**Robot for cleaning rows of solar modules**

**Who needs it**
- Contractors who clean and maintain solar parks. Dust cuts yield, and washing by hand is slow on long rows.
- They want a battery-powered machine that lies across one row, travels along it and cleans the glass, dry or with water.

**Where it works**
- Modules are 2,384 mm long across the row, tilted up to 35°.
- The glass lies 2 mm below the frame's top and sags up to 3 mm.
- The row's outer sides are free for 40 mm below the frame's top. Edges are out of line by up to 8 mm in all.
- Steps between modules reach 20 mm.
- Dust, rain and its own spray.

**Targets**
- Cleans to within 35 mm of both module ends, at 15 to 20 m/min, in both directions.
- 24 V, 150 W rated drive, 4 hours a charge.
- Refills in three clear days (5 sun hours each) without mains.
- At least 300 L/h of water at 3 bar from a half-inch hose.
- Stops by itself before a wheel leaves the row.
- Holds its place, even with a flat battery, in 15 m/s of wind.
- A stop control cuts drive power whatever the software does.

**Handling**
- Two people lift it: 50 kg at most.
- At most 3.1 m long for the van, and 750 mm along the row.
- Worn cleaning parts are changed on site with the covers on.
- On attended runs, charge level and power switch are in plain view. Otherwise the battery is shut away.

**Making**
- 500 a year.
- Our works cut, fold, weld and machine metal. Suppliers nearby offer castings, plastic and rubber mouldings, extrusions, gears, printed parts, finishing and electronics.

---

**What the row asks for**

The machine is a bridge nearly 2.7 m long on a short wheelbase. I design for 40 kg. On a 35° tilt it hangs from the guides on the upper edge: 40 × 9.81 × sin 35° = 225 N, or 113 N on each of two. I size each guide for a 300 N knock, and each handle for a 300 N jerk. The other cases are a 20 mm step, a jammed brush and wind along the row.

A long wheelbase would steer better, but the robot may take only 750 mm of the row, sensors included. I set the axles 230 mm apart under a body 365 mm wide. The two ends must then never get out of step.

**One motor or several**

A motor at each end, matched electronically, is the obvious layout. If one tyre slips or one driver lags, the bridge jams between its guides. Two through shafts can't lose step. They are 15 mm stainless tubes with 2.5 mm walls, and together weigh about 3.7 kg, as much as the second gearmotor would. If one axle takes all the climbing torque, its near wheel carries 5.6 N m. The shaft then twists about 2.4°, which is 2 mm at the tyre. I accept that.

A separate brush motor would allow free speeds, but adds a driver, a seal and a cable. I gear the brush to the same motor. A 20-tooth pinion turns a 60-tooth centre gear. That turns the brush's 20-tooth pinion and, through two idlers, the 40-tooth axle gears. The wheels run at half the motor's speed, and the brush at full speed against them, so it pushes dirt ahead in both directions. At 20 m/min the 90 mm wheels turn at 71 rpm and the brush at 141. The gearmotor gives 150.

The gearmotor is rated at 7.7 N m. At a 20 mm step I allow 11.2 N m at the axles, 5.6 at the motor. Ordinary sweeping adds 1.5, which makes 7.1. Caked dirt can double the brush's share, and then the 15 N m peak covers the moment. A jam puts 15 N m on a pinion of 15 mm pitch radius, so 1,000 N on a tooth. At module 1.5 and 12 mm width that is about 174 MPa at the root, so the gears are hobbed and case-hardened 16MnCr5.

The gears sit in a welded stainless box at the far end, 39 mm deep, with seven seats reamed in one jig. Its screwed lid squeezes a foam gasket. A membrane vent keeps it from sucking in water as it cools.

**Bridge and cover**

One deep beam would be stiff, but it would fill the room that brush, battery and electronics need. I use two 20 mm T-slot rails, whose slots take whatever is screwed along them without drilling. A rail alone is limp: with 40 N spread along it, it would sag about 15 mm. The brush hood, 57 mm deep, is therefore hung under both rails at five places and stiffens them. Only about 4.5 mm lies between its screw heads and new bristles, so I'll measure that sag on the first frame.

The top cover spans by itself between four outriggers, on skirts 188 mm deep. At 500 a year, laser-cut and folded 5052 suits all the covers, and dies aren't worthwhile. The end covers stay on the frame with the handles. The top cover's 24 screws are all outside, and it lifts straight off.

**Brush on sagging glass**

The brush is 130 mm across, built of ten bought sleeves on a 50 × 2 mm aluminium tube. With 4.5 kg of tube and sleeves spread over 2.4 m it sags 1.3 mm, less than the glass does. An adjustable brush height would break the gear mesh, so I fix the axis and press new bristles in by 10 mm: 3 for the glass's sag, 5 for wear and 2 that must still sweep.

The spindle at the gearbox end locates the brush. The bearing at the other end floats 2.5 mm either way, to take up errors in length. To change the brush, one takes out a screw in an open socket and frees the near bearing from its shaft and plate. It drops out below, with the covers on.

Eight nozzles of 0.7 L/min give 336 L/h at 3 bar.

**Staying on the row**

Four nylon guide wheels run beside the module frames with 3 mm of play each. Slots move each one 3 mm in or 1 mm out, so the gap can be set from 2,384 to 2,392 mm. A 300 N knock acts 19 mm below the bracket, which makes 5.7 N m. Across the slotted 4 mm leg that is 42 MPa, and 6063-T6 yields at about 170.

A sprung roller arm on each side rides on the module and drops at the row's end. A roller on the glass meets a 20 mm step as 22 mm, with the frame's lip. Rollers of 55 mm would climb only 11 mm, so I make them 100 mm across. Solid ones would weigh 126 g each and drag on the switches' shafts, so a thin rim on a pierced web brings them down to about 26 g. The step's edge then pushes them back and up at 34° (sin = 28 / 50). The arm slopes at only 27° (sin = 65 / 145), so it lifts. The contact opens after a 30 mm drop, with the edge still 108 mm ahead of the leading axle. Both arms are at the gearbox end. By my estimate, 3 mm of play at each guide lets the other end lead by 54 mm and the braked robot slides 20 mm on wet frames. That leaves 34 mm.

A spring-applied brake on the motor's tail holds without current. Its 0.5 N m through 20:1 and 2:1 gives 444 N at the tyres, more than they can grip.

**Battery and wiring**

The battery slides into a bay behind a latched flap, between two plastic guides, and a magnet holds it. On attended runs it stands on the cover, with gauge and switch in view. There it weighs about 2.1 kg, and 35° pulls it downhill with 12 N. Friction alone won't hold that, so two captive thumb screws clamp it, at about 300 N each by finger.

A 27 W solar panel on the cover feeds a charger. At 0.9 A and about 25 V, 240 Wh take some 11 sun hours. The stop button lies in series with the drive relay's coil, the driver's enable input and the brake. Long cables are clipped to one rail and the water pipe hangs under the other. No cable crosses a turning joint. The motor and the edge switches unplug at the control box, and the cover has its own plug with a slack loop.

**Building it**

Gearbox, axles, brush and control box are built on the bench. The rails take their nuts first, then the near plate, outriggers, hood, pipe and electrics. The axles enter the near plate, the gearbox slides on to rails and shafts, and the last two pins are squeezed in. Flap, end covers and top cover follow. The brush goes in last, from below, as in service, and then the battery.

**Check against the brief**

- Row width and free depth: met, with the guides set. They hang 32 mm below the frame's top.
- Stagger: to be tested. For 8 mm the gap must be at least 2,392 mm, and the slots, which end there, leave 1 mm to spare at most. If the guides bind, slots and sensor arms must both be lengthened.
- Cleaning to 35 mm: met. The bristles start 24.5 and 20.5 mm from the module's ends, and 28.5 mm with the robot pushed over at the widest setting.
- Sagging glass: met. The wear allowance is to be tested.
- Speed, 24 V and 150 W: met.
- 4 hours: to be tested. I estimate 57 W in ordinary sweeping, so 240 / 57 = 4.2 hours. If it proves to be over 60 W, the pack needs more capacity.
- 20 mm steps: to be tested. The wheels' torque suffices, and by the sum above the sensors' rollers climb the step and the frame's lip.
- 35° tilt: met for guides and battery by the sums above.
- Wind: to be tested. At 15 m/s the side takes about 90 N, and wet tyres grip an estimated 150 N. Suction on the cover lowers that grip, and has to be worked out first. In storms the robot needs a parking frame, and that need is still missed. Each robot must be supplied with one, since it may stand out for days to recharge; the frame's hold has to be worked out for storm wind.
- Stop at the row's end: to be tested in still air, and missed by estimate in a strong tail wind. A wider gap allows more skew: by estimate 34 mm are in hand at 2,390 mm, 18 at the 2,392 that the stagger needs, and none at 2,396. The guides must not be set wider than the row demands. So that nobody can set them beyond what the stagger needs, their slots end 1 mm outward of the middle: 2,390 + 2 × 1 = 2,392 mm. The screws' play in slots and axles can add 1 mm, which leaves about 10 mm in hand, so the first frame's gap must be measured with the guides at the slots' ends. A tail wind of 15 m/s leaves 150 − 90 = 60 N to stop 40 kg, or 1.5 m/s². From 0.333 m/s the slide is then 0.333² / (2 × 1.5) = 37 mm instead of 20, which overruns those 10 mm by 7. Longer sensor arms or a lower speed in wind must be worked out before release.
- Stop control: to be tested on the first control board. By its wiring it needs no software.
- Water: met, 336 L/h.
- Recharge: met, 11 sun hours against 15.
- Mass: met at the design figure of 40 kg. My tally of pieces comes nearer 43, so the first one gets weighed.
- Length: met, 2,740 mm over the handles and about 2,750 with the battery's leads out.
- Room along the row: met, 677 mm as it rides and 706 mm with the arms level.
- Brush change with the covers on: to be tested. The holding brake locks the brush too, so it must first be stopped with the socket's screw pointing down. The controller needs a jog function for that, still to be worked out.
- Battery in view or shut away: met.
- Dust and spray: to be tested, above all at the gearbox lid and control box.

**What could still throw it off the row**

The model that follows has no parking frame. That holds up its release: a robot that a storm blows off the row can fall on someone. The longer slide in a strong tail wind holds it up too: by estimate, a wheel can then pass the row's end.

design.py (build123d, millimetres) builds the pieces and their assembly, and ends with product, the parts list, where each made piece names the folder of its shop programs. Its other words: bodies: what moves as one, the first standing still; joins: how the copies of a body hold; joints: a tree, each at 0 in the pose drawn; couples: gears, screws, belts and cables; rolls: how it runs on the floor; cables: drawn only; order: each copy with the way it comes from, and how far; show: about six seconds of the product at work; along: threaded on before the wire is fixed; yearly: how many are made in a year; spec: the ratings, loads, sizes and flows of such a product; drives: what moves each axis. Part 1 of 4:

FILE: design.py
"""Solar panel cleaning robot that spans one 2384 mm module.

x is the way of travel, and y runs from the battery end to the gearbox end. Off the module it stands on its guide wheels;
at work these hang beside the module's frame, and the tyres run on its top, at z = GLASS.
One gearmotor turns both axles and the brush through seven spur gears.
"""
from math import acos, asin, atan2, cos, degrees, hypot, radians, sin, tan

from build123d import *


# ---------------------------------------------------------------- body
LENGTH, WIDTH, HEIGHT, MODULE = 2668, 365, 280, 2384
TOP, SKIRT_Z, GLASS = HEIGHT, 92, 32
MODULE_Y = 137  # the module's edge at the battery end
FRAME_LIP = 2  # how far the glass lies under the top of the module's frame
SHEET, HEAVY = 1.5, 3  # the two usual sheet thicknesses; a short fold has the radius of its sheet's thickness
SKIRT_LEAN, END_LEAN, CORNER_R = 3, 13, 55
SKIRT_R = 6  # inside radius of the four long folds, which share one tool
SKIRT_RETURN, RETURN_SHORT = 14, 70  # the returns end short of the outriggers, so that the cover lifts straight off
SEAM, SEAM_GAP, TOP_GAP = 195, 0.5, 0.4
TAB, TAB_HOLE, END_TAB_X, END_SCREW_X = 18, 10, 93, 80
SIDE_TAB, SIDE_SCREW_Y = (68, 168), 125
WINDOW_X, WINDOW_Z, FAR_WINDOW_X, FAR_WINDOW_Z, FAR_SLOT_Z = 90, 261, 57, 182, (209, 234)
NOTCH, NOTCH_Z, FOLD_NOTCH = 43, 177, (14, 4)
LAP_OUT, LAP_IN, LAP_TOP, LAP_SCREW, LAP_EDGE = 20, 24, 270, 10, 9
LAP_NEAR_Z, LAP_FAR_Z = (260, 132), (260, 190)
SKIRT_SCREW_Y, SKIRT_SCREW_PITCH = SEAM + 12, 10
OUTRIGGER_L, SHOE_LEDGE, SHOE_LEAD_IN = 52, (12, 4), 3
HANDLE_Z, HANDLE_PITCH, HANDLE_L, HANDLE_W, HANDLE_H, HANDLE_SEAT = 258, 120, 140, 21, 43, 10
HANDLE_LUG_Y, HANDLE_LUG, HANDLE_RIB, HANDLE_POCKET = (35, 50), 40, 17, 11
FACE_SCREW_Z = 217  # behind each handle's grip, a screw holds the end cover to the bracket
PANEL_L, PANEL_W, PANEL_T, PANEL_R, PANEL_RIM = 1060, 205, 2.5, 25, (11, 1.5)
JUNCTION, JUNCTION_Y = (30, 40, 10), 864
RAIN_AT = (-82, 1129)
BUTTON_D, BUTTON_Y, BUTTON_Z, BUTTON_L = 16, (SEAM + 41, SEAM + 74), 253, 30

# ---------------------------------------------------------------- holes
CLEAR = {3: 3.4, 4: 4.5, 5: 5.5, 6: 6.6}
CLINCH = {3: (4.2, 6.3, 1.5), 4: (5.4, 7.9, 2), 5: (6.4, 8.7, 2), 6: (8.7, 11, 4)}  # shank, body, height
STANDOFF_D, PIN_D = 4.2, 5
EDGE, GRIP = 0.5, 0.08  # lead-in chamfer; interference of a plastic part that is pressed on or in
GASKET_T, GASKET_W, SQUEEZE = 6, 7, 2  # closed-cell foam, squeezed by a third

# ---------------------------------------------------------------- frame
RAIL, RAIL_X, RAIL_Z, RAIL_Y = 20, 108, 210, 28  # 20 x 20 profile with 6 mm T-slots
RAIL_L = LENGTH - 2 * RAIL_Y
RAIL_SLOT = [(5.5, 6.6), (5.5, 8.2), (3.1, 8.2), (3.1, 10)]
RAIL_CORE, RAIL_BORE, RAIL_R, RAIL_PLAY = (2.8, 3.9), 4.2, 1.5, 0.2
ANGLE, ANGLE_T, ANGLE_RIB, ANGLE_HOLES = 40, 3, 2.5, (14, 30)
ARCH_X, ARCH_Z, ARCH_R, ARCH_FOOT_R = 153, (GLASS + 10, 259), 100, 25
PLATE_Y, PLATE_T = 84, 8
PLATE_IN = PLATE_Y + PLATE_T
BAY_W, BAY_Z = 164, (171, 243)

# ---------------------------------------------------------------- gearbox
WALL_Y, WALL_T, BAND_T, BOX_DEPTH = 2566, 5, 2, 39
LID_IN = BOX_DEPTH - SHEET
BAND_W = LID_IN - GASKET_T + SQUEEZE - WALL_T
RIM_W, RIM_GAP, WELD_GAP = 10.5, 0.3, 0.2
TUNNEL, TUNNEL_WALL, TUNNEL_R = 25, 2, 3
POST_D, POST_AT = 12, (66, 66)
UPPER_POST_AT = (80, 205)  # beside each rail tunnel a post holds the lid's top on its gasket
RETAINER_DROP, RETAINER_L, RETAINER_R, ACCESS_D = 24, 60, (15, 8), 14
RETAINER_PAD = (24, 3)  # foam, squeezed by a third
WHEEL_D, BRUSH_D = 90, 130
# The brush's axis is fixed, so new bristles are pressed in by the glass's sag, their wear in two to three years, and what still sweeps then
GLASS_SAG, BRUSH_WEAR, BRUSH_LEAST = 3, 5, 2
BRUSH_PRESS = GLASS_SAG + BRUSH_WEAR + BRUSH_LEAST
AXLE_X, AXLE_Z, BRUSH_Z = 115, GLASS + WHEEL_D / 2, GLASS - FRAME_LIP + BRUSH_D / 2 - BRUSH_PRESS
RETAINER_Z = BRUSH_Z - RETAINER_DROP
GEAR_M, PRESSURE, BACKLASH = 1.5, 20, 0.12
PINION_N, CENTRE_N, IDLER_N, AXLE_N = 20, 60, 42, 40
GEAR_W, GEAR_HUB, GEAR_HUB_D, IDLER_HUB_D, HUB_R = 12, 5, 22, 36, 1
GEAR_END = WALL_T + GEAR_HUB + GEAR_W
CENTRE_Z = BRUSH_Z + GEAR_M * (PINION_N + CENTRE_N) / 2
MOTOR_Z = CENTRE_Z + GEAR_M * (PINION_N + CENTRE_N) / 2
MOTOR, MOTOR_L, MOTOR_PCD, MOTOR_GLAND_X = 90, 140, 104, 15  # 90 mm gearmotor frame
BRAKE_D, BRAKE_L = 80, 35  # the cover of the motor's holding brake
BORE, BEARING_D, BEARING_W, RING_D = 12, 28, 8, 17.1  # bearing 6001
STEEL_SEAT_D, NYLON_SEAT_D = BEARING_D - 0.02, BEARING_D - GRIP  # where the outer ring turns it is pressed in
LIP, LIP_D, SPACER_D, SPACER_BORE = 2, 20, 16, 12.1
SPACER_L = LIP + WALL_T
HOUSING_D, HOUSING_PCD, SPIGOT_D, SPIGOT_L = 44, 36, 24, 4.5
HOUSING_L = LIP + 2 * BEARING_W + SPACER_L  # from the wall to the outer bearing's face
CAP_T, CAP_SPIGOT, CAP_PLAY, CAP_GAP = 5, 5, 0.04, 0.2  # the spigot centres the cap and clamps the outer rings; the flange stands CAP_GAP off the housing
CAP_L = CAP_SPIGOT + CAP_T
SEAL_D, SEAL_W, SEAL_LIP = 24, 5, 1.5  # shaft seal 15 x 24 x 5, and the cap's lip outside it
CAP_RING, CAP_GROOVE = (26, 1), (26.4, 1.4, 1.5)  # O-ring, squeezed by 20%; its groove's root, width and distance from the spigot's end
WALL_RING, WALL_RING_SEAT = (SPIGOT_D, 1.5), 2.1  # O-ring round the spigot of each housing and of the motor, squeezed by 18% in the wall's chamfer
VENT_AT, VENT_D, DRAIN_AT, SEALING_WASHER = (72, 225), 8, (60, ARCH_Z[0] + 7), (6.7, 11, 1)
KEY_W, KEY_L, KEY_SEAT, KEY_WAY, KEY_Z = 4, 12, 2.5, 1.8, WALL_T + 8  # DIN 6885 A 4 x 4
WASHER_T, END_TAP, END_DRILL, NIP = 2, 12, 14, 0.5  # a shaft ends NIP short, so that its end screw clamps
STUD_SPIGOT_D, STUD_COLLAR, IDLER_LIP = 10, 3, 1.5
STUD_SEAT, CENTRE_D = WALL_T + STUD_COLLAR, 3

# ---------------------------------------------------------------- wheels and brush
SHAFT_D, SHAFT_WALL, SHAFT_Y = 15, 2.5, 64.5
JOURNAL_D, JOURNAL_L, SHAFT_LEAD_IN = SHAFT_D - 0.05, (145, 22), 0.4  # what slides into hubs and flange bearings
WHEEL_W, RIM_D, RIM_IN_D, RIM_WEB = 30, 78, 70, (20, 26)
TREAD_N, TREAD_W, TREAD_DEPTH = 36, 4, 2.5  # at a 20 mm step the frame's corner enters a groove by 1.8 mm, and a rib hooks 2.2 mm over its top
WEB_HOLES, WEB_HOLE_D, WEB_PCD = 12, 4.2, 63
HUB_D, HUB_Z, HUB_FLANGE_D, HUB_FLANGE_T, HUB_PCD, HUB_SCREWS = 28, (18, 68), 58, 4, 46, 6
HUB_PINS, HUB_JOINT = (41, 59), 50  # from the wheel's outer face
FAR_WHEEL_Y = MODULE_Y + MODULE
SHAFT_L = FAR_WHEEL_Y - HUB_JOINT - NIP - SHAFT_Y
FLANGE_BOLTS, FLANGE_T, FLANGE_BOSS, FLANGE_RING, FLANGE_SET_Z = 53, 6.5, (42, 13), (23, 18.5), 15.7  # KFL002
GUIDE_D, GUIDE_H, GUIDE_BORE, GUIDE_PLAY, GUIDE_GAP = 55, 30, 18, 3, 4
GUIDE_SET = (3, 1)  # each guide wheel can be set so far in and out, for the length and stagger of a row's modules; further out, the robot could skew too far to stop in time
GUIDE_SINK, CIRCLIP_T, GROOVE_D, GROOVE_W = 4, 1.2, 29.4, 1.3  # DIN 472 for a 28 mm bore
GUIDE_Y = (MODULE_Y - GUIDE_PLAY - GUIDE_D / 2, FAR_WHEEL_Y + GUIDE_PLAY + GUIDE_D / 2)
GUIDE_REACH = GUIDE_Y[0] - PLATE_IN
GUIDE_ANGLE, GUIDE_BRACKET_W, GUIDE_SCREW_X, GUIDE_SCREW_Z = (25, 20, 4), 56, 16, 14
GUIDE_SEAT, GUIDE_NECK = GUIDE_H + GUIDE_GAP, GUIDE_GAP + GUIDE_SINK
BRUSH_Y, SLEEVE_L, SLEEVES, SLEEVE_D, BRUSH_ROWS = MODULE_Y + 24, 234, 10, 60, 4
BRUSH_L = SLEEVE_L * SLEEVES
SLEEVE_GAP, SLEEVE_PLAY = 1, 0.3
CORE_D, CORE_WALL, PLUG_L, PLUG_COLLAR, PLUG_PIN, PLUG_GLUE = 50, 2, 45, 4, 18, 0.15
STUB_FLANGE_D, STUB_FLANGE_T, STUB_PCD, STUB_PILOT = 50, 5, 35, (20, 3)
SOCKET_D, SOCKET_L, SOCKET_FLAT, SOCKET_SCREW, SOCKET_GAP = 25, 20, 11.5, 13, 1
BLOCK, BLOCK_R, BLOCK_SCREWS = (64, 36, 17), 5, (52, 12)
BRUSH_FLOAT = 2.5  # the near bearing slides so far either way in its block
BLOCK_SEAT = BEARING_W + 2 * BRUSH_FLOAT
HOOD_T, HOOD_X, HOOD_Z, HOOD_R, HOOD_Y, HOOD_SCREW_X = 1, 71, (100, BRUSH_Z + 72), 50, (164, 2499), 12
HANGER_Y, HANGER_W, HANGER_X = [234 + 510 * k for k in range(5)], 25, 93.5

# ---------------------------------------------------------------- water
VALVE_AT, VALVE_THREAD, VALVE_L, VALVE_PLUG_Y, VALVE_BORE = (-45, 122), 21, 86, 46, 9  # G1/2
VALVE_RIBS, NIPPLE_RIBS = 24, 4
PIPE_D, PIPE_WALL, PIPE_R, PIPE_Z = 12, 1, 24, 168
PIPE_Y = (100, 144, 2380)  # start, crossing and end
PIPE_SEAT, PIPE_NUT = 15, (24, 12, 4)  # depth in a fitting; a compression nut's flats, thread and end
O_RING, O_RING_SEAT = 2, (15.2, 2.6)  # O-ring 12 x 2, squeezed by 20%
NOZZLE_Y, NOZZLE_LEAN, NOZZLE_FEED = [308 + 292 * k for k in range(8)], 15, 4
PIPE_CLIP_Y = [454 + 584 * k for k in range(4)]
PIPE_CLIP_W, PIPE_CLIP_POCKET = 16, 10  # along the pipe; the pocket for its screw's head
JAW_T, JAW_ROOT, JAW_SLOT, JAW_CATCH = 3, 15, 1, 0.8  # a clip's jaw starts JAW_ROOT above the pipe's axis, and reaches JAW_CATCH under the pipe
JAW_TIP, JAW_LEAD_IN = 6.5, (1.5, 3)

# ---------------------------------------------------------------- edge sensors
PIVOT_X, PIVOT_Z, SWITCH_T, SWITCH_HOLES, SWITCH_SHAFT = 158, 145, 25, 18, 10
SWITCH_FACE = LENGTH - SKIRT_SCREW_Y + RAIL / 2  # the far side of the far outriggers
SWITCH_Y = SWITCH_FACE - SWITCH_T
ARM_L, ARM_T, ARM_SCREWS, LEVER_W, LEVER_SLOT = 145, 8, (30, 55), 15, (23, 110)
ROLLER_D, ROLLER_W, ROLLER_BORE, ROLLER_PIN = 100, 11.5, 8.1, (8, 12, 11)  # ISO 7379 shoulder screw: diameter, shoulder, thread
ROLLER_WEB, ROLLER_HOLES = (15, 95, 2), (6, 58, 24)  # the hub's diameter, the rim's inside and the web's thickness; the web's holes: number, circle, diameter
ARM_DROOP = degrees(asin((PIVOT_Z - GLASS - ROLLER_D / 2) / ARM_L))
ARM_FREE, ARM_OPERATES, ARM_TRAVEL = -29, 15, 70  # where its spring leaves the arm; from there to where the contact shuts, and the switch's whole travel
LEVER_Z = SWITCH_T + SWITCH_SHAFT + ARM_T
SWITCH_PLATE_X, SWITCH_PLATE_H = (80, 122, 144), 24

# ---------------------------------------------------------------- control box
TRAY_W, TRAY_Y, TRAY_Z = 176, (PLATE_IN + NIP, 640), (169.5, 252)
TRAY_L = TRAY_Y[1] - TRAY_Y[0]
FLOOR_Z = TRAY_Z[0] + SHEET
BOX_LID_Z = TRAY_Z[1] + GASKET_T - SQUEEZE + SHEET
BOX_LID_H, BOX_LID_GAP, BOX_SCREW_Y, BOX_SCREW_Z = 16.5, 0.3, (120, 610), 246
FOOT_Y, FOOT, FOOT_W, FOOT_HOLE = (165, 560), (30, 20, 3), 30, 12
BULKHEAD_Y, BULKHEAD_FLANGE, INLET_X, INLET_Z = 310, 20, -77, (208, 229)
BAY_X, BAY_PLAY = 3, 0.7  # the battery's middle in its bay, and its play to each guide
BAY_GUIDE, BAY_GUIDE_Y, BAY_SCREW_Y, BAY_LEAD_IN, BAY_CLIP_Y = (10, 12), (94, 300), (122, 280), 55, (150, 240)
MAGNET_Z, MAGNET, MAGNET_BUSH, STRIKE = 30, (32, 7), (8, 15), (34, 2)  # above the battery's underside
LOCK_Y, LOCK_HOLE, LOCK_CATCH = 360, (18, 66), 2
GLAND_D, GLAND_Z, GLAND_X = 12, 227, [28 * (k - 2.5) for k in range(6)]  # M12 x 1.5
PORT_IN, PORT_OUT, PORT_PLUG_L = 10, (3, 13), 45  # M12 connectors
COVER_PORT_Y, SPLITTER, SPLITTER_AT = 163, (22, 40, 12), (128, 380)
SLACK_X, SLACK_Y = 20, (150, 260)  # the cover's lead lies in a loop on the control box
BOARD, BOARD_Y, BOARD_HOLES, BOARD_LIFT = (150, 110, 1.6), 400, (140, 100), 8
BOARD_PLUGS = {"battery": (-48, -46), "driver": (-48, 46), "charger": (-18, 46), "control": (2, 48), "left edge": (17, 48),
               "right edge": (28, 48), "cover": (48, 48), "antenna": (52, -30), "brake": (-4, -48)}
POWER_PITCH = 7.2  # XT60 plugs
DRIVER, DRIVER_AT, CHARGER, CHARGER_AT = (66, 96, 30), (-42, 545), (45, 76, 20), (30, 545)
CABLE_CLIP_Y, CABLE_CLIP_REACH, CABLE_CLIP_D = [860 + 340 * k for k in range(5)], 20, 18
LEAD_CLIP_Y, COVER_CLIP_AT, COVER_CLIP_DROP = 430, [(133, 620), (52, 900), (100, 620)], 6
ANTENNA_Y = 2348
HINGE_X, HINGE_Y, HINGE_Z, HINGE_SCREW = 45, PLATE_Y - 4.5, 247, (7, 7.5, 11)
FLAP_W, FLAP_L, FLAP_H, FLAP_START, FLAP_DROOP, KEEPER = 168, 92, 10, 3.2, 5, (14, 9, 6)
FLAP_RISE = FLAP_H - (PLATE_Y - HINGE_Y)
LATCH_SCREW_Z, LATCH_OFF, LATCH_TAIL = (113, 120), 4.6, 26
BAIL_PIN, BAIL_L, BAIL_WIRE, BAIL_DRAW = (-6.7, -1.6), 22, 2, 0.2  # its pin lies past the lever's dead centre, and it is drawn 0.2 into the hook
LATCH_Z = HINGE_Z - FLAP_L - KEEPER[1] + SHEET + BAIL_WIRE / 2 - BAIL_DRAW - BAIL_L - BAIL_PIN[0]

# ---------------------------------------------------------------- battery
BATTERY, BATTERY_AT, BATTERY_LID_H, BATTERY_GAP = (146, 185, 70), (-8, 12), 18, 0.2
CASE_W, CASE_L = (size - 2 * (SHEET + BATTERY_GAP) for size in BATTERY[:2])
CASE_GASKET, CASE_BEAD = (3, 2), 7  # closed-cell foam, free and squeezed; the sealant in each corner
CASE_H = BATTERY[2] - SHEET - CASE_GASKET[1]
BATTERY_SCREW_Z, BATTERY_SCREW_X, BATTERY_SCREW_Y = 60, 50, (35, 155)
GAUGE_AT, GAUGE, BATTERY_BUTTON_AT = (-53, 25), (13, 26), (-28, 21)
LAMP_AT, LAMP_D = (-53, 44), 3.2
GAUGE_FUSE, GAUGE_FUSE_AT, GAUGE_FUSE_LUGS = (22, 9, 11), (-31, 44), 14  # inside the front wall
SOCKET_AT, POLES = [(-6, 37), (-6, 15)], {"Plus": 14, "Minus": 12}  # the threads of their couplings
PULL_AT, PULL_SCREWS, PULL_L, PULL_W, PULL_SWING = (36, 30), [(-17, 13), (17, 13), (-10, -14), (10, -14)], 34, 46, 22
CELL_D, CELL_L, CELL_PITCH, PACK_Y, PACK = 18.4, 65, 18.6, 42, (131, 136, 50)  # 7S4P of 18650 cells
PAD, PAD_T = (60, 132), 12  # each is squeezed to 8.5
FLOOR_NUT_AT, FLOOR_NUT = (55, 32), (10, 8)  # two closed M5 nuts in the case's floor, in front of the pack; their height and their thread's end
THUMB_COLLAR, THUMB_L, THUMB_PILOT = (7.9, 10.3, 6), 15, (3.8, 1.5)  # captive M5 panel screw: its collar's shank, body and height; its length and pilot point
THUMB_KNOB, THUMB_SKIRT, THUMB_FLUTES = (13, 5.5), (10.7, 5), 18

X, Y, Z = Vector(1, 0, 0), Vector(0, 1, 0), Vector(0, 0, 1)
SIDES = (-1, 1)
ON_FACE = (Align.CENTER, Align.CENTER, Align.MIN)
UNDER_FACE = (Align.CENTER, Align.CENTER, Align.MAX)


# ================================================================ places and features
def at(point, z_dir, x_dir=None):
    """A place whose z axis points along z_dir."""
    return Plane(origin=point, x_dir=x_dir, z_dir=z_dir).location


def framed(point, x_dir, y_dir):
    return at(point, Vector(x_dir).cross(Vector(y_dir)), x_dir)


def facing(place):
    return Plane(place).z_dir


FLIP = Rot(180, 0, 0)
FAR = Location((0, LENGTH, 0), (0, 0, 180))
ENDS = (Location(), FAR)
END_OUT = Vector(0, -cos(radians(END_LEAN)), -sin(radians(END_LEAN)))


def on_end(x, z):
    """On the outside of the near end face: z points out, y up the face."""
    return at((x, (TOP - z) * tan(radians(END_LEAN)), z), END_OUT, X)


def on_skirt(side, y, z):
    """On the outside of a skirt: z points out, y up the face."""
    out = Vector(side * cos(radians(SKIRT_LEAN)), 0, -sin(radians(SKIRT_LEAN)))
    return at((side * (WIDTH / 2 - (TOP - z) * tan(radians(SKIRT_LEAN))), y, z), out, Y * side)


def circle_of(count, diameter, start=0):
    return [Rot(0, 0, start + 360 * k / count) * Pos(diameter / 2, 0, 0) for k in range(count)]


def corners_of(width, length):
    return [(i * width / 2, j * length / 2) for i in SIDES for j in SIDES]


def outline(*corners, on=Plane.XZ):
    """A sketch through corners (u, v); a third number chamfers that corner, or rounds it if it is negative."""
    with BuildSketch() as sketch:
        with BuildLine():
            Polyline(*[corner[:2] for corner in corners], close=True)
        make_face()
        for u, v, size in (corner for corner in corners if len(corner) > 2):
            vertex = sketch.vertices().sort_by_distance((u, v, 0))[0]
            chamfer(vertex, size) if size > 0 else fillet(vertex, -size)
    return on * sketch.sketch


def turned(*corners):
    """Revolves an outline of (radius, z) about the z axis."""
    revolve(outline(*corners), Axis.Z)


def block(x, y, z, mode=Mode.ADD):
    """A box between two values on each axis."""
    with Locations((min(x), min(y), min(z))):
        Box(*(abs(b - a) for a, b in (x, y, z)), align=Align.MIN, mode=mode)


def rod(place, diameter, start, end, mode=Mode.ADD):
    """A cylinder along a place's z axis."""
    with Locations(place * Pos(0, 0, min(start, end))):
        Cylinder(diameter / 2, abs(end - start), align=ON_FACE, mode=mode)


def holes(places, diameter, depth):
    """Holes that reach depth to either side of each place."""
    with Locations(*places):
        Hole(diameter / 2, depth)


def window(place, width, height, radius, depth):
    with BuildSketch(Plane(place)) as sketch:
        RectangleRounded(width, height, radius)
    extrude(sketch.sketch, depth, both=True, mode=Mode.SUBTRACT)


def hexagon(flats, start, end, mode=Mode.ADD):
    with BuildSketch(Plane.XY.offset(start)) as sketch:
        RegularPolygon(flats / 2, 6, major_radius=False)
    extrude(sketch.sketch, end - start, mode=mode)


def setback(thickness, angle=90, radius=None):
    """From a bend's outer corner to where its radius begins."""
    return (thickness + (radius or thickness)) * tan(radians(angle) / 2)


def flange(start, end, out, toward, depth, thickness, angle=90, radius=None):
    """A bend and its leg. start to end is the outer corner; the sheet runs out to it, and the leg turns toward."""
    start, end, back, a = Vector(start), Vector(end), setback(thickness, angle, radius), radians(angle)
    inner, outer = radius or thickness, (radius or thickness) + thickness
    arc = lambda r, t: (-back + r * sin(t), outer - r * cos(t))
    tip = Vector(cos(a), sin(a)) * depth
    with BuildSketch(Plane(framed(start, out, toward))) as sketch:
        with BuildLine():
            for r in (inner, outer):
                ThreePointArc(arc(r, 0), arc(r, a / 2), arc(r, a))
            Line(arc(inner, 0), arc(outer, 0))
            Polyline(arc(outer, a), tip, tip + Vector(-sin(a), cos(a)) * thickness, arc(inner, a))
        make_face()
    extrude(sketch.sketch, (end - start).length, dir=(end - start).normalized())


def tray(width, length, height, open_front=False, lapped=False):
    """A folded box from y = 0 whose floor's outside is z = 0; a negative height makes it a lid. Lapped sides cover the rear wall's edges."""
    back, way, half = setback(SHEET), Z * (1 if height > 0 else -1), width / 2
    front, wing = 0 if open_front else back, back - SHEET - WELD_GAP
    wall = (way.Z * (back + SHEET / 2), height)
    block((back - half, half - back), (front, length - back), (0, way.Z * SHEET))
    for side in SIDES:
        flange((side * half, front, 0), (side * half, length - back, 0), X * side, way, abs(height), SHEET)
        block((side * half, side * (half - SHEET)), (max(front - wing, 0), length if lapped else length - back + wing), wall)
    for y, side in [(0, -1), (length, 1)][open_front:]:
        flange((back - half, y, 0), (half - back, y, 0), Y * side, way, abs(height), SHEET)
        block((back - wing - half, half - back + wing), (y, y - side * SHEET), wall)


def strip(corners, thickness, radius, length):
    """A sheet bent along corners (x, z) of its middle line, from y = 0 to length."""
    with BuildSketch(Plane.XZ) as sketch:
        with BuildLine():
            middle = FilletPolyline(*corners, radius=radius + thickness / 2)
        trace(middle.edges(), line_width=thickness)
    extrude(sketch.sketch, -length)


def angle_bar(long, short, thickness, width):
    """A length of angle section: its corner is the z axis, its legs lie along x and y."""
    corners = [(0, 0), (long, 0), (long, thickness), (thickness, thickness), (thickness, short), (0, short)]
    extrude(outline(*corners, on=Plane.XY), width / 2, both=True)


def arch(grow=0, y=0):
    """The outline that the near plate and the gearbox share."""
    half, low, high = ARCH_X + grow, ARCH_Z[0] - grow, ARCH_Z[1] + grow
    foot, top = -(ARCH_FOOT_R + grow), -(ARCH_R + grow)
    return outline((-half, low, foot), (half, low, foot), (half, high, top), (-half, high, top), on=Plane.XZ.offset(-y))


def through_wall(*points):
    return [at((x, 0, z), Y, X) for x, z in points]


# ================================================================ gear train
def mesh_distance(a, b):
    return GEAR_M * (a + b) / 2


def idler_centre():
    """Where the right idler meshes with both the centre gear and the axle gear."""
    near, far, span = mesh_distance(CENTRE_N, IDLER_N), mesh_distance(IDLER_N, AXLE_N), hypot(AXLE_X, AXLE_Z - CENTRE_Z)
    way = atan2(AXLE_Z - CENTRE_Z, AXLE_X) + acos((near**2 + span**2 - far**2) / (2 * near * span))
    return near * cos(way), CENTRE_Z + near * sin(way)


IDLER_X, IDLER_Z = idler_centre()
# joint: x, z, teeth, and the gear that turns it
TRAIN = {"motor": (0, MOTOR_Z, PINION_N, None), "centre gear": (0, CENTRE_Z, CENTRE_N, "motor"), "brush": (0, BRUSH_Z, PINION_N, "centre gear"),
         "left idler": (-IDLER_X, IDLER_Z, IDLER_N, "centre gear"), "right idler": (IDLER_X, IDLER_Z, IDLER_N, "centre gear"),
         "left axle": (-AXLE_X, AXLE_Z, AXLE_N, "left idler"), "right axle": (AXLE_X, AXLE_Z, AXLE_N, "right idler")}
AXLES, SPINDLES, STUDS = ["left axle", "right axle"], ["left axle", "right axle", "brush"], ["centre gear", "left idler", "right idler"]
KEYED = SPINDLES + ["motor"]


def phase(name):
    """How far a gear is turned so that its teeth stand in its driver's gaps."""
    x, z, teeth, driver = TRAIN[name]
    if not driver:
        return 0
    x0, z0, teeth0, _ = TRAIN[driver]
    way = degrees(atan2(z0 - z, x - x0))
    return (way + 180 + ((way - phase(driver)) * teeth0 + 180) / teeth) % (360 / teeth)


def seat(name, depth=0):
    """On a gear's axis, depth behind the gearbox wall's inboard face."""
    return at((TRAIN[name][0], WALL_Y + depth, TRAIN[name][1]), Y, X)


def turning(name, depth=0):
    return seat(name, depth) * Rot(0, 0, phase(name))


def gear_teeth(teeth, start):
    """A disc with involute teeth, one of them on +x."""
    pitch, alpha = GEAR_M * teeth / 2, radians(PRESSURE)
    base, root, tip = pitch * cos(alpha), pitch - 1.25 * GEAR_M, pitch + GEAR_M
    involute = lambda r: degrees(tan(acos(base / r)) - acos(base / r))
    half = lambda r: 90 / teeth - degrees(BACKLASH / 2 / pitch) + involute(pitch) - involute(max(r, base))
    polar = lambda r, a: (r * cos(radians(a)), r * sin(radians(a)))
    low, step = max(root, base), 360 / teeth
    radii = [low + (tip - low) * f for f in (0, 0.15, 0.4, 0.7, 1)]
    with BuildSketch(Plane.XY.offset(start)) as sketch:
        with BuildLine():
            for middle in (step * k for k in range(teeth)):
                for side in SIDES:
                    Spline(*[polar(r, middle + side * half(r)) for r in radii])
                    if root < base:
                        Line(polar(root, middle + side * half(root)), polar(base, middle + side * half(base)))
                ThreePointArc(*[polar(tip, middle + side * half(tip)) for side in (-1, 0, 1)])
                ThreePointArc(*[polar(root, middle + a) for a in (half(root), step / 2, step - half(root))])
        make_face()
    extrude(sketch.sketch, GEAR_W)


def keyed_gear(teeth):
    hub = GEAR_HUB_D / 2
    with BuildPart() as gear:
        gear_teeth(teeth, GEAR_HUB)
        turned((0, 0), (hub, 0, EDGE), (hub, GEAR_HUB, -HUB_R), (hub + 1.5 * HUB_R, GEAR_HUB), (0, GEAR_HUB + HUB_R))
        Hole(BORE / 2)
        chamfer(gear.edges().filter_by(GeomType.CIRCLE).filter_by(lambda e: abs(e.radius - BORE / 2) < 0.01), EDGE)
        block((0, BORE / 2 + KEY_WAY), (-KEY_W / 2, KEY_W / 2), (0, GEAR_HUB + GEAR_W), Mode.SUBTRACT)
    return gear.part


def loose_gear(teeth):
    """Runs on two bearings, which go in from the lid's side down to z = 0."""
    hub, start = IDLER_HUB_D / 2, WALL_T + GEAR_HUB - STUD_SEAT
    with BuildPart() as gear:
        gear_teeth(teeth, start)
        turned((0, -IDLER_LIP), (hub, -IDLER_LIP, EDGE), (hub, start, -HUB_R), (hub + 2 * HUB_R, start), (hub + 2 * HUB_R, start + GEAR_W), (hub, start + GEAR_W, -HUB_R),
               (hub, 2 * BEARING_W, EDGE), (0, 2 * BEARING_W))
        rod(Location(), STEEL_SEAT_D, 0, 2 * BEARING_W, Mode.SUBTRACT)
        Hole(LIP_D / 2)
        chamfer(gear.faces().sort_by(Axis.Z)[-1].inner_wires()[0].edges(), EDGE)
    return gear.part


def make_pinion():
    return keyed_gear(PINION_N)


def make_axle_gear():
    return keyed_gear(AXLE_N)


def make_centre_gear():
    return loose_gear(CENTRE_N)


def make_idler_gear():
    return loose_gear(IDLER_N)


def keyed_end():
    """The key seat and end thread of a shaft whose z = 0 is the gearbox wall."""
    with BuildSketch(Plane(at((BORE / 2 - KEY_SEAT, 0, KEY_Z), X, Z))) as key_seat:
        SlotOverall(KEY_L, KEY_W)
    extrude(key_seat.sketch, KEY_W, mode=Mode.SUBTRACT)
    holes([Pos(0, 0, GEAR_END - NIP)], 5, END_TAP)


def spindle(out, cross_hole):
    with BuildPart() as part:
        turned((0, CENTRE_D / 2 - out), (CENTRE_D / 2, -out), (JOURNAL_D / 2, -out, EDGE), (JOURNAL_D / 2, -HOUSING_L), (BORE / 2, -HOUSING_L), (BORE / 2, GEAR_END - NIP, EDGE), (0, GEAR_END - NIP))
        keyed_end()
        holes([cross_hole], PIN_D, SHAFT_D)
    return part.part


WHEEL_SPINDLE_PIN = WALL_Y - FAR_WHEEL_Y + HUB_PINS[0]
SOCKET_BACK = WALL_Y - BRUSH_Y - BRUSH_L - PLUG_COLLAR


def make_wheel_spindle():
    return spindle(WALL_Y - FAR_WHEEL_Y + HUB_JOINT - NIP, at((0, 0, -WHEEL_SPINDLE_PIN), X))


def make_brush_spindle():
    """Its cross hole is tapped M5."""
    return spindle(SOCKET_BACK - STUB_FLANGE_T - SOCKET_GAP, at((0, 0, SOCKET_SCREW - SOCKET_BACK), Y))


HOUSING_SCREWS = circle_of(3, HOUSING_PCD, -90)


def make_bearing_housing():
    mouth = HOUSING_L + CAP_SPIGOT - CAP_GAP
    with BuildPart() as part:
        turned((LIP_D / 2, SPIGOT_L), (SPIGOT_D / 2 - 0.01, SPIGOT_L, EDGE), (SPIGOT_D / 2 - 0.01, 0), (HOUSING_D / 2, 0, EDGE), (HOUSING_D / 2, -mouth, EDGE),
               (BEARING_D / 2, -mouth, EDGE), (BEARING_D / 2, -LIP), (LIP_D / 2, -LIP))
        holes(HOUSING_SCREWS, CLEAR[4], mouth)
    return part.part


def cap_blank():
    spigot = (BEARING_D - CAP_PLAY) / 2
    with BuildPart() as part:
        turned((SEAL_D / 2, 0, 0.3), (spigot, 0, 0.3), (spigot, -CAP_SPIGOT), (HOUSING_D / 2, -CAP_SPIGOT, EDGE), (HOUSING_D / 2, -CAP_L, EDGE), (LIP_D / 2, -CAP_L),
               (LIP_D / 2, SEAL_LIP - CAP_L), (SEAL_D / 2, SEAL_LIP - CAP_L))
    return part.part


def make_bearing_cap():
    """Its spigot runs in the bearings' bore, and keeps the shaft seal within 0.05 of the spindle's axis. z = 0 bears on the outer ring."""
    root, width, land = CAP_GROOVE
    with BuildPart() as part:
        add(cap_blank())
        groove = outline((root / 2, -land), (BEARING_D / 2, -land), (BEARING_D / 2, -land - width), (root / 2, -land - width))
        revolve(groove, Axis.Z, mode=Mode.SUBTRACT)
        holes(HOUSING_SCREWS, CLEAR[4], CAP_L)
    return part.part


def ring(inner, outer, length, edge=0.3):
    with BuildPart() as part:
        turned((inner / 2, 0, edge), (outer / 2, 0, edge), (outer / 2, length, edge), (inner / 2, length, edge))
    return part.part


def make_inner_spacer():
    return ring(SPACER_BORE, SPACER_D, SPACER_L)


def make_outer_spacer():
    return ring(SEAL_D, BEARING_D - 0.1, SPACER_L)


def make_stud_sleeve():
    return ring(SPACER_BORE, SPACER_D, LID_IN - STUD_SEAT - 2 * BEARING_W)


def make_idler_stud():
    with BuildPart() as part:
        turned((0, NIP), (STUD_SPIGOT_D / 2 - 0.01, NIP, EDGE), (STUD_SPIGOT_D / 2 - 0.01, WALL_T), (SPACER_D / 2, WALL_T), (SPACER_D / 2, STUD_SEAT),
               (BORE / 2, STUD_SEAT), (BORE / 2, LID_IN - NIP, EDGE), (0, LID_IN - NIP))
        holes([Pos(0, 0, NIP), Pos(0, 0, LID_IN - NIP)], 5, END_TAP)
    return part.part


# ================================================================ gearbox case and near plate
ANGLE_POINTS = [(side * RAIL_X, RAIL_Z - RAIL / 2 - drop) for side in SIDES for drop in ANGLE_HOLES]
GUIDE_POINTS = [(side * AXLE_X + k * GUIDE_SCREW_X, GUIDE_SEAT + GUIDE_SCREW_Z) for side in SIDES for k in SIDES]
FLANGE_POINTS = [(side * AXLE_X + k * FLANGE_BOLTS / 2, AXLE_Z) for side in SIDES for k in SIDES]
BLOCK_POINTS = [(x, BRUSH_Z + z) for x, z in corners_of(*BLOCK_SCREWS)]
HINGE_POINTS = [(side * HINGE_X + k * HINGE_SCREW[0], HINGE_Z + HINGE_SCREW[1]) for side in SIDES for k in SIDES]
LATCH_POINTS = [(0, z) for z in LATCH_SCREW_Z]
RAIL_POINTS = [(side * RAIL_X, RAIL_Z) for side in SIDES]
POST_POINTS = [(side * x, z) for x, z in (POST_AT, UPPER_POST_AT) for side in SIDES]
MOTOR_SCREWS = circle_of(4, MOTOR_PCD, 45)


def gear_points(names):
    return through_wall(*[TRAIN[name][:2] for name in names])


def rail_windows(play, depth):
    for place in through_wall(*RAIL_POINTS):
        window(place, RAIL + 2 * play, RAIL + 2 * play, RAIL_R, depth)


def make_gearbox_wall():
    with BuildPart() as part:
        extrude(arch(), WALL_T, dir=Y)
        rail_windows(RAIL_PLAY, WALL_T)
        holes(gear_points(KEYED), SPIGOT_D, WALL_T)
        holes(gear_points(STUDS), STUD_SPIGOT_D, WALL_T)
        for size, face, lead_in in ((SPIGOT_D, 0, WALL_RING_SEAT), (STUD_SPIGOT_D, -1, EDGE)):
            chamfer(part.faces().sort_by(Axis.Y)[face].edges().filter_by(GeomType.CIRCLE).filter_by(lambda e: abs(e.radius - size / 2) < 0.01), lead_in)
        holes([place * screw for place in gear_points(SPINDLES) for screw in HOUSING_SCREWS], 4, WALL_T)
        holes([place * screw for place in gear_points(["motor"]) for screw in MOTOR_SCREWS], CLEAR[6], WALL_T)
        holes(through_wall(*ANGLE_POINTS, *GUIDE_POINTS), 5, WALL_T)
        holes(through_wall(*POST_POINTS), CLEAR[5], WALL_T)
        holes(through_wall(VENT_AT), VENT_D, WALL_T)
        holes(through_wall(DRAIN_AT), 6, WALL_T)
    return part.part


def band(grow, width, thickness):
    """A strip rolled round the arch, with its seam at the bottom."""
    with BuildPart() as part:
        extrude(arch(grow), width, dir=Y)
        extrude(arch(grow - thickness), width, dir=Y, mode=Mode.SUBTRACT)
        block((-WELD_GAP / 2, WELD_GAP / 2), (0, width), (0, AXLE_Z), Mode.SUBTRACT)
    return part.part


def make_gearbox_band():
    return band(0, BAND_W, BAND_T)


def make_rail_tunnel():
    """Takes a rail through the gearbox, and keeps dust and water from the gears."""
    with BuildPart() as part:
        with BuildSketch():
            RectangleRounded(TUNNEL, TUNNEL, TUNNEL_R)
            RectangleRounded(TUNNEL - 2 * TUNNEL_WALL, TUNNEL - 2 * TUNNEL_WALL, TUNNEL_R - TUNNEL_WALL, mode=Mode.SUBTRACT)
        extrude(amount=BAND_W)
    return part.part


def make_lid_post():
    length = LID_IN - WALL_T
    with BuildPart() as part:
        turned((0, 0), (POST_D / 2, 0, EDGE), (POST_D / 2, length, EDGE), (0, length))
        holes([Location(), Pos(0, 0, length)], 5, END_TAP)
    return part.part


def make_lid_rim():
    return band(RIM_GAP + SHEET, RIM_W, SHEET)


def make_gearbox_lid():
    with BuildPart() as part:
        extrude(arch(RIM_GAP + SHEET), SHEET, dir=Y)
        rail_windows(2 * RAIL_PLAY, SHEET)
        holes(gear_points(STUDS) + through_wall(*POST_POINTS, (0, RETAINER_Z)), CLEAR[5], SHEET)
        holes(gear_points(["brush"]), ACCESS_D, SHEET)
    return part.part


def make_lid_gasket():
    """Lies on the band's edge and on both tunnels."""
    bore = TUNNEL - 2 * TUNNEL_WALL
    with BuildPart() as opening:
        extrude(arch(-GASKET_W), GASKET_T, dir=Y)
        for side in SIDES:
            block((side * (RAIL_X - bore / 2 - GASKET_W), side * ARCH_X), (0, GASKET_T), (RAIL_Z - bore / 2 - GASKET_W, ARCH_Z[1]), Mode.SUBTRACT)
    with BuildPart() as part:
        extrude(arch(RIM_GAP / 2), GASKET_T, dir=Y)
        add(opening.part, mode=Mode.SUBTRACT)
        rail_windows((bore - RAIL) / 2, GASKET_T)
    return part.part


def make_brush_retainer():
    """Swings aside from the opening through which the gears are greased and the brush spindle's end screw is reached."""
    # the brush itself is let go by the screw in its socket
    head, tail = RETAINER_R
    lean = asin((tail - head) / RETAINER_L)
    touch = lambda r, y, side: (side * r * cos(lean), y - r * sin(lean))
    with BuildPart() as part:
        with BuildSketch():
            with BuildLine():
                ThreePointArc(touch(head, 0, -1), (0, -head), touch(head, 0, 1))
                ThreePointArc(touch(tail, RETAINER_L, -1), (0, RETAINER_L + tail), touch(tail, RETAINER_L, 1))
                for side in SIDES:
                    Line(touch(head, 0, side), touch(tail, RETAINER_L, side))
            make_face()
        extrude(amount=SHEET)
        Hole(CLEAR[5] / 2)
    return part.part


def make_retainer_pad():
    return make_disc(*RETAINER_PAD)


def make_near_plate():
    with BuildPart() as part:
        extrude(arch(), PLATE_T, dir=Y)
        rail_windows(RAIL_PLAY, PLATE_T)
        window(through_wall((0, sum(BAY_Z) / 2))[0], BAY_W, BAY_Z[1] - BAY_Z[0], 2, PLATE_T)
        holes(gear_points(AXLES), SHAFT_D + 3, PLATE_T)
        holes(gear_points(["brush"]), SPIGOT_D, PLATE_T)
        holes(through_wall(VALVE_AT), VALVE_THREAD + 0.5, PLATE_T)
        holes(through_wall(*FLANGE_POINTS), 6, PLATE_T)
        holes(through_wall(*ANGLE_POINTS), 5, PLATE_T)
        holes(through_wall(*GUIDE_POINTS), CLEAR[5], PLATE_T)
        holes(through_wall(*BLOCK_POINTS), CLEAR[4], PLATE_T)
        holes(through_wall(*HINGE_POINTS, *LATCH_POINTS), 3, PLATE_T)
    return part.part


# ================================================================ frame
def rail_corners():
    half = [RAIL_CORE, *RAIL_SLOT]
    corners = [(RAIL / 2, RAIL / 2, RAIL_R), *[(u, v, 0.4) for u, v in reversed(half)], *[(-u, v, 0.4) for u, v in half]]
    turns = [(1, 0), (0, 1), (-1, 0), (0, -1)]
    return [(u * c - v * s, u * s + v * c, r) for c, s in turns for u, v, r in corners]


# The corner brackets of plate and gearbox stop against these pins
STOP_PIN_Y = (PLATE_IN + ANGLE + PIN_D / 2, WALL_Y - ANGLE - PIN_D / 2)


def make_rail():
    with BuildPart() as part:
        extrude(outline(*[(u, v, -r) for u, v, r in rail_corners()]), RAIL_L, dir=Y)
        rod(at((0, 0, 0), Y), RAIL_BORE, 0, RAIL_L, Mode.SUBTRACT)
        holes([Pos(0, y - RAIL_Y, 0) for y in STOP_PIN_Y], PIN_D, RAIL)
    return part.part


ANGLE_FIRST = [at((d, ANGLE_T, 0), Y) for d in ANGLE_HOLES]
ANGLE_SECOND = [at((ANGLE_T, d, 0), X) for d in ANGLE_HOLES]


SKIRT_SCREWS = [Pos(0, k * SKIRT_SCREW_PITCH / 2, 0) for k in SIDES]
LAP_INSIDE = Pos(-RAIL_X - RAIL / 2 - OUTRIGGER_L, 0, -RAIL_Z) * on_skirt(1, 0, RAIL_Z) * Pos(0, 0, -2 * SHEET)  # seen from an outrigger's end
SHOE_T = LAP_INSIDE.position.X - LAP_INSIDE.position.Z * tan(radians(SKIRT_LEAN))
SHOE_HOLES = [LAP_INSIDE * screw * Pos(0, 0, -SHOE_T) for screw in SKIRT_SCREWS]


def make_outrigger():
    """Carries a skirt from the rail. It is short enough for the skirt's lower edge to pass."""
    # a solid bar, in which both skirt screws have their thread
    with BuildPart() as part:
        Box(OUTRIGGER_L, RAIL, RAIL, align=(Align.MIN, Align.CENTER, Align.CENTER))
        holes([at((d, 0, 0), Y) for d in ANGLE_HOLES], 5, RAIL)
        holes([Pos(OUTRIGGER_L, 0, 0) * hole for hole in SHOE_HOLES], 4, END_TAP)
    return part.part


def make_skirt_shoe():
    """Fills the room between an outrigger and the leaning skirt. Its ledge sets the cover down with the holes in line."""
    half, ledge = RAIL / 2 + SHOE_LEDGE[1], -SHOE_LEDGE[0]
    lean = half * tan(radians(SKIRT_LEAN))
    with BuildPart() as part:
        extrude(outline((0, -half, SHOE_LEAD_IN), (SHOE_T - lean, -half), (SHOE_T + lean, half), (ledge, half), (ledge, RAIL / 2), (0, RAIL / 2)), RAIL, dir=Y)
        for hole in SHOE_HOLES:
            rod(Pos(0, RAIL / 2, 0) * hole, CLEAR[4], -1, SHOE_T + 1, Mode.SUBTRACT)
    return part.part


# ================================================================ covers
END_TAB_SCREWS = [on_end(side * END_SCREW_X, TOP - TAB_HOLE) for side in SIDES]
SIDE_TAB_SCREWS = [on_skirt(side, SIDE_SCREW_Y, TOP - TAB_HOLE) for side in SIDES]
HANDLE_MID = HANDLE_Z - HANDLE_PITCH / 2 * cos(radians(END_LEAN))
HANDLE_SCREWS = [Pos(0, k * HANDLE_PITCH / 2, 0) for k in SIDES]
FACE_SCREW = Pos(0, (FACE_SCREW_Z - HANDLE_MID) / cos(radians(END_LEAN)), 0)
SKIRT_BOLTS = [end * on_skirt(side, SKIRT_SCREW_Y, RAIL_Z) * screw for end in ENDS for side in SIDES for screw in SKIRT_SCREWS]
BUTTONS = [on_skirt(1, y, BUTTON_Z) for y in BUTTON_Y]
BATTERY_PLACE = Pos(*BATTERY_AT, TOP)
FLOOR_NUT_PLACES = [Pos(side * FLOOR_NUT_AT[0], FLOOR_NUT_AT[1], 0) for side in SIDES]

HOLD_DOWNS = [BATTERY_PLACE * place for place in FLOOR_NUT_PLACES]


def lap_screws(heights):
    return [on_skirt(side, SEAM - LAP_SCREW, z) for side in SIDES for z in heights]


def make_top_cover():
    half, inset = WIDTH / 2, SHEET + TOP_GAP
    tab_x, tab_y = half - SHEET / cos(radians(SKIRT_LEAN)), SHEET / cos(radians(END_LEAN))
    end_back, start = setback(SHEET, 90 + END_LEAN), SEAM + SEAM_GAP
    under, relief, foot_back = (TOP - SHEET, TOP), SHEET, setback(SHEET, radius=SKIRT_R)
    with BuildPart() as part:
        with BuildSketch(Plane.XY.offset(TOP)):
            with Locations((0, LENGTH / 2)):
                RectangleRounded(WIDTH - 2 * inset, LENGTH - 2 * (inset + TOP_GAP), CORNER_R - SHEET + TOP_GAP)
        extrude(amount=-SHEET)
        for side in SIDES:
            folds = [(half, start, LENGTH - start, (TOP - SKIRT_Z) / cos(radians(SKIRT_LEAN)) - foot_back, SKIRT_R)]
            folds += [(tab_x, y0, y1, TAB, SHEET) for y0, y1 in (SIDE_TAB, (LENGTH - SIDE_TAB[1], LENGTH - SIDE_TAB[0]))]
            for x, y0, y1, depth, radius in folds:
                side_back = setback(SHEET, 90 + SKIRT_LEAN, radius)
                block((side * (x - side_back), side * half), (y0, y1), under, Mode.SUBTRACT)
                for y, way in ((y0, -1), (y1, 1)):
                    block((side * (x - side_back - relief / 2), side * half), (y, y + way * relief), under, Mode.SUBTRACT)
                flange((side * x, y0, TOP), (side * x, y1, TOP), X * side, -Z, depth, SHEET, 90 + SKIRT_LEAN, radius)
            foot = Plane(on_skirt(side, start + RETURN_SHORT, SKIRT_Z))
            flange(foot.origin, foot.origin + Y * (LENGTH - 2 * (start + RETURN_SHORT)), -foot.y_dir, -foot.z_dir, SKIRT_RETURN, SHEET, radius=SKIRT_R)
            plain = RETURN_SHORT - relief
            with Locations(*[on_skirt(side, y, SKIRT_Z) for y in (start + plain / 2, LENGTH - start - plain / 2)]):
                Box(plain, foot_back, SHEET, align=(Align.CENTER, Align.MIN, Align.MAX))
            edge = LENGTH / 2 + side * LENGTH / 2
            y = edge - side * tab_y
            block((-END_TAB_X, END_TAB_X), (edge, y - side * end_back), under, Mode.SUBTRACT)
            for way in SIDES:
                block((way * END_TAB_X, way * (END_TAB_X + relief)), (edge, y - side * (end_back + relief / 2)), under, Mode.SUBTRACT)
            flange((-END_TAB_X, y, TOP), (END_TAB_X, y, TOP), Y * side, -Z, TAB, SHEET, 90 + END_LEAN)
        holes([end * screw for end in ENDS for screw in END_TAB_SCREWS + SIDE_TAB_SCREWS], CLINCH[4][0], 3 * SHEET)
        holes(SKIRT_BOLTS, CLEAR[4], 2 * SHEET)
        holes(BUTTONS, BUTTON_D + 0.2, 2 * SHEET)
        holes([Pos(*RAIN_AT, TOP)], 10.5, SHEET)
        holes(HOLD_DOWNS, THUMB_COLLAR[0], SHEET)
        window(Pos(0, JUNCTION_Y, TOP), JUNCTION[0] + 4, JUNCTION[1] + 4, 3, SHEET)
    return part.part


def end_wrap():
    """The right half of an end cover: end face, rolled corner and side, leaning in toward the bottom."""
    corner, side_out = Vector(WIDTH / 2, 0, TOP), facing(on_skirt(1, 0, TOP))
    axis = side_out.cross(END_OUT).normalized()
    with BuildLine() as path:
        FilletPolyline(corner + END_OUT.cross(axis) * -WIDTH, corner, corner + side_out.cross(axis) * WIDTH, radius=CORNER_R)
    room = Solid.make_box(WIDTH, SEAM + 10, TOP - SKIRT_Z, Plane((0, -10, SKIRT_Z)))
    walls = []
    for edge in path.edges():
        face = (Face.extrude(edge.translate(axis * -HEIGHT), axis * 2 * HEIGHT) & room).faces()[0]
        outward = face.normal_at().dot(END_OUT + side_out) > 0
        walls.append(Solid.thicken(face, -SHEET if outward else SHEET))
    return walls


def end_window(half, low, high):
    window(on_end(0, (low + high) / 2), 2 * half, (high - low) / cos(radians(END_LEAN)), 4, 2 * SHEET)


def end_cover(lap_heights, far):
    with BuildPart() as part:
        add(end_wrap())
        mirror(about=Plane.YZ)
        if far:
            end_window(FAR_WINDOW_X, 0, FAR_WINDOW_Z)
            end_window(FAR_WINDOW_X, *FAR_SLOT_Z)
            for side in SIDES:
                window(on_skirt(side, SEAM, SKIRT_Z), 2 * NOTCH, 2 * (NOTCH_Z - SKIRT_Z), 3, 2 * SHEET)
        else:
            end_window(WINDOW_X, 0, WINDOW_Z)
        for side in SIDES:
            window(on_skirt(side, SEAM, TOP), 2 * FOLD_NOTCH[0], 2 * FOLD_NOTCH[1], 1, 2 * SHEET)
        holes(END_TAB_SCREWS + SIDE_TAB_SCREWS + lap_screws(lap_heights), CLEAR[4], 2 * SHEET)
        holes([on_end(side * RAIL_X, HANDLE_MID) * screw for side in SIDES for screw in HANDLE_SCREWS], CLEAR[6], 2 * SHEET)
        holes([on_end(side * RAIL_X, FACE_SCREW_Z) for side in SIDES], CLEAR[5], 2 * SHEET)
    return part.part


def make_near_cover():
    return end_cover(LAP_NEAR_Z, False)


def make_far_cover():
    return end_cover(LAP_FAR_Z, True)


def lap_strip(heights):
    """Backs a seam from inside."""
    # a loose strip in place of a joggle in the skirt
    up = lambda z: (z - RAIL_Z) / cos(radians(SKIRT_LEAN))
    low, high = up(min(heights) - LAP_EDGE), up(LAP_TOP)
    with BuildPart() as part:
        extrude(outline((-LAP_OUT, low, -3), (LAP_IN, low, -3), (LAP_IN, high, -3), (-LAP_OUT, high, -3), on=Plane.XY), SHEET / 2, both=True)
        holes([Pos(-LAP_SCREW, up(z), 0) for z in heights], CLINCH[4][0], SHEET)
        holes([Pos(SKIRT_SCREW_Y - SEAM, 0, 0) * screw for screw in SKIRT_SCREWS], CLEAR[4], SHEET)
    return part.part


def make_near_lap_strip():
    return lap_strip(LAP_NEAR_Z)


def make_far_lap_strip():
    return lap_strip(LAP_FAR_Z)


def handle_seat(side):
    """The inside of the near end cover, behind the middle of a handle."""
    return on_end(side * RAIL_X, HANDLE_MID) * Pos(0, 0, -SHEET)


def make_right_handle_bracket():
    """Leads a handle's load into the rail's end."""
    half, outer = HANDLE_L / 2 - 1, RAIL / 2 + HEAVY
    lugs = [handle_seat(1).inverse() * at((RAIL_X + outer, y, RAIL_Z), X) for y in HANDLE_LUG_Y]
    middle = lugs[1].position.Y
    with BuildPart() as part:
        block((-outer, outer - setback(HEAVY)), (-half, half), (-HEAVY, 0))
        flange((outer, -half, 0), (outer, half, 0), X, -Z, HANDLE_LUG, HEAVY)
        for side in SIDES:
            waste = [(middle + side * 14, -HANDLE_LUG), (middle + side * 30, -HANDLE_RIB), (side * half, -HANDLE_RIB), (side * half, -HANDLE_LUG)]
            extrude(outline(*waste, on=Plane.YZ), HANDLE_W, both=True, mode=Mode.SUBTRACT)
        holes(lugs, CLEAR[5], HEAVY)
        holes(HANDLE_SCREWS, CLINCH[6][0], HEAVY)
        holes([FACE_SCREW], CLINCH[5][0], HEAVY)
    return part.part


def make_left_handle_bracket():
    with BuildPart() as part:
        add(mirror(make_right_handle_bracket(), Plane.YZ, mode=Mode.PRIVATE))
    return part.part


# ================================================================ wheels
HUB_SCREW_PLACES = circle_of(HUB_SCREWS, HUB_PCD, 30)
SHAFT_PINS = [MODULE_Y + HUB_PINS[0] - SHAFT_Y, MODULE_Y + HUB_PINS[1] - SHAFT_Y, FAR_WHEEL_Y - HUB_PINS[1] - SHAFT_Y]


def make_drive_shaft():
    with BuildPart() as part:
        turned((0, 0), (JOURNAL_D / 2, 0, SHAFT_LEAD_IN), (JOURNAL_D / 2, SHAFT_L, SHAFT_LEAD_IN), (0, SHAFT_L))
        rod(Location(), SHAFT_D, JOURNAL_L[0], SHAFT_L - JOURNAL_L[1])
        Hole(SHAFT_D / 2 - SHAFT_WALL)
        holes([at((0, 0, z), X) for z in SHAFT_PINS], PIN_D, SHAFT_D)
    return part.part


def make_wheel_hub():
    (low, high), face = HUB_Z, RIM_WEB[1]
    with BuildPart() as part:
        turned((SHAFT_D / 2, low, EDGE), (HUB_D / 2 - 0.02, low, EDGE), (HUB_D / 2 - 0.02, face), (HUB_FLANGE_D / 2, face, EDGE), (HUB_FLANGE_D / 2, face + HUB_FLANGE_T, EDGE),
               (HUB_D / 2, face + HUB_FLANGE_T, -1), (HUB_D / 2, high, 1), (SHAFT_D / 2, high, EDGE))
        holes([Pos(0, 0, face) * place for place in HUB_SCREW_PLACES], CLEAR[4], HUB_FLANGE_T)
        holes([at((0, 0, z), X) for z in HUB_PINS], PIN_D, HUB_D)
    return part.part


def make_wheel_rim():
    """Knurled where the tyre is moulded on."""
    with BuildPart() as part:
        turned((HUB_D / 2, RIM_WEB[0]), (RIM_IN_D / 2, RIM_WEB[0], -1), (RIM_IN_D / 2, 0, EDGE), (RIM_D / 2, 0), (RIM_D / 2, WHEEL_W), (RIM_IN_D / 2, WHEEL_W, EDGE),
               (RIM_IN_D / 2, RIM_WEB[1], -1), (HUB_D / 2, RIM_WEB[1], EDGE))
        holes(HUB_SCREW_PLACES, 4, WHEEL_W)
        holes(circle_of(WEB_HOLES, WEB_PCD, 180 / WEB_HOLES), WEB_HOLE_D, WHEEL_W)
    return part.part


def make_tyre():
    with BuildPart() as part:
        turned((RIM_D / 2, 0), (WHEEL_D / 2, 0, 1), (WHEEL_D / 2, WHEEL_W, 1), (RIM_D / 2, WHEEL_W))
        with PolarLocations(WHEEL_D / 2, TREAD_N, 180 / TREAD_N):
            Box(2 * TREAD_DEPTH, TREAD_W, WHEEL_W, align=ON_FACE, mode=Mode.SUBTRACT)
    return part.part


def guide_blank():
    floor = GUIDE_H - GUIDE_SINK - 2 * BEARING_W
    with BuildPart() as part:
        turned((GUIDE_BORE / 2, 0, EDGE), (GUIDE_D / 2, 0, -7), (GUIDE_D / 2, GUIDE_H, -3), (NYLON_SEAT_D / 2, GUIDE_H, EDGE), (NYLON_SEAT_D / 2, floor), (GUIDE_BORE / 2, floor))
    return part.part


def make_guide_wheel():
    """Its two bearings lie between a floor and a circlip."""
    with BuildPart() as part:
        add(guide_blank())
        rod(Pos(0, 0, GUIDE_H - GUIDE_SINK), GROOVE_D, 0, GROOVE_W, Mode.SUBTRACT)
    return part.part


GUIDE_AXLE_L = GUIDE_NECK + 2 * BEARING_W - NIP


def make_guide_axle():
    """One screw from below clamps its bearings and its place in the bracket's slot. It is set on the row, while a spanner holds the nut from the side."""
    with BuildPart() as part:
        turned((0, 0), (SPACER_D / 2, 0, 0.3), (SPACER_D / 2, -GUIDE_NECK), (BORE / 2, -GUIDE_NECK), (BORE / 2, -GUIDE_AXLE_L, EDGE), (0, -GUIDE_AXLE_L))
        Hole(CLEAR[5] / 2)
    return part.part


GUIDE_BRACKET_SCREWS = [at((GUIDE_ANGLE[2], GUIDE_SCREW_Z, k * GUIDE_SCREW_X), X) for k in SIDES]


def make_guide_bracket():
    with BuildPart() as part:
        angle_bar(*GUIDE_ANGLE, GUIDE_BRACKET_W)
        holes(GUIDE_BRACKET_SCREWS, CLEAR[5], GUIDE_ANGLE[2])
        with BuildSketch(Plane(at((GUIDE_REACH + (GUIDE_SET[0] - GUIDE_SET[1]) / 2, 0, 0), Y, X))) as slot:
            SlotCenterToCenter(sum(GUIDE_SET), CLEAR[5])
        extrude(slot.sketch, GUIDE_ANGLE[2], mode=Mode.SUBTRACT)
    return part.part


# ================================================================ brush
STUB_SCREWS = circle_of(4, STUB_PCD, 45)
STUB_SHANK = BRUSH_Y - PLUG_COLLAR - PLATE_IN - BRUSH_FLOAT - BEARING_W
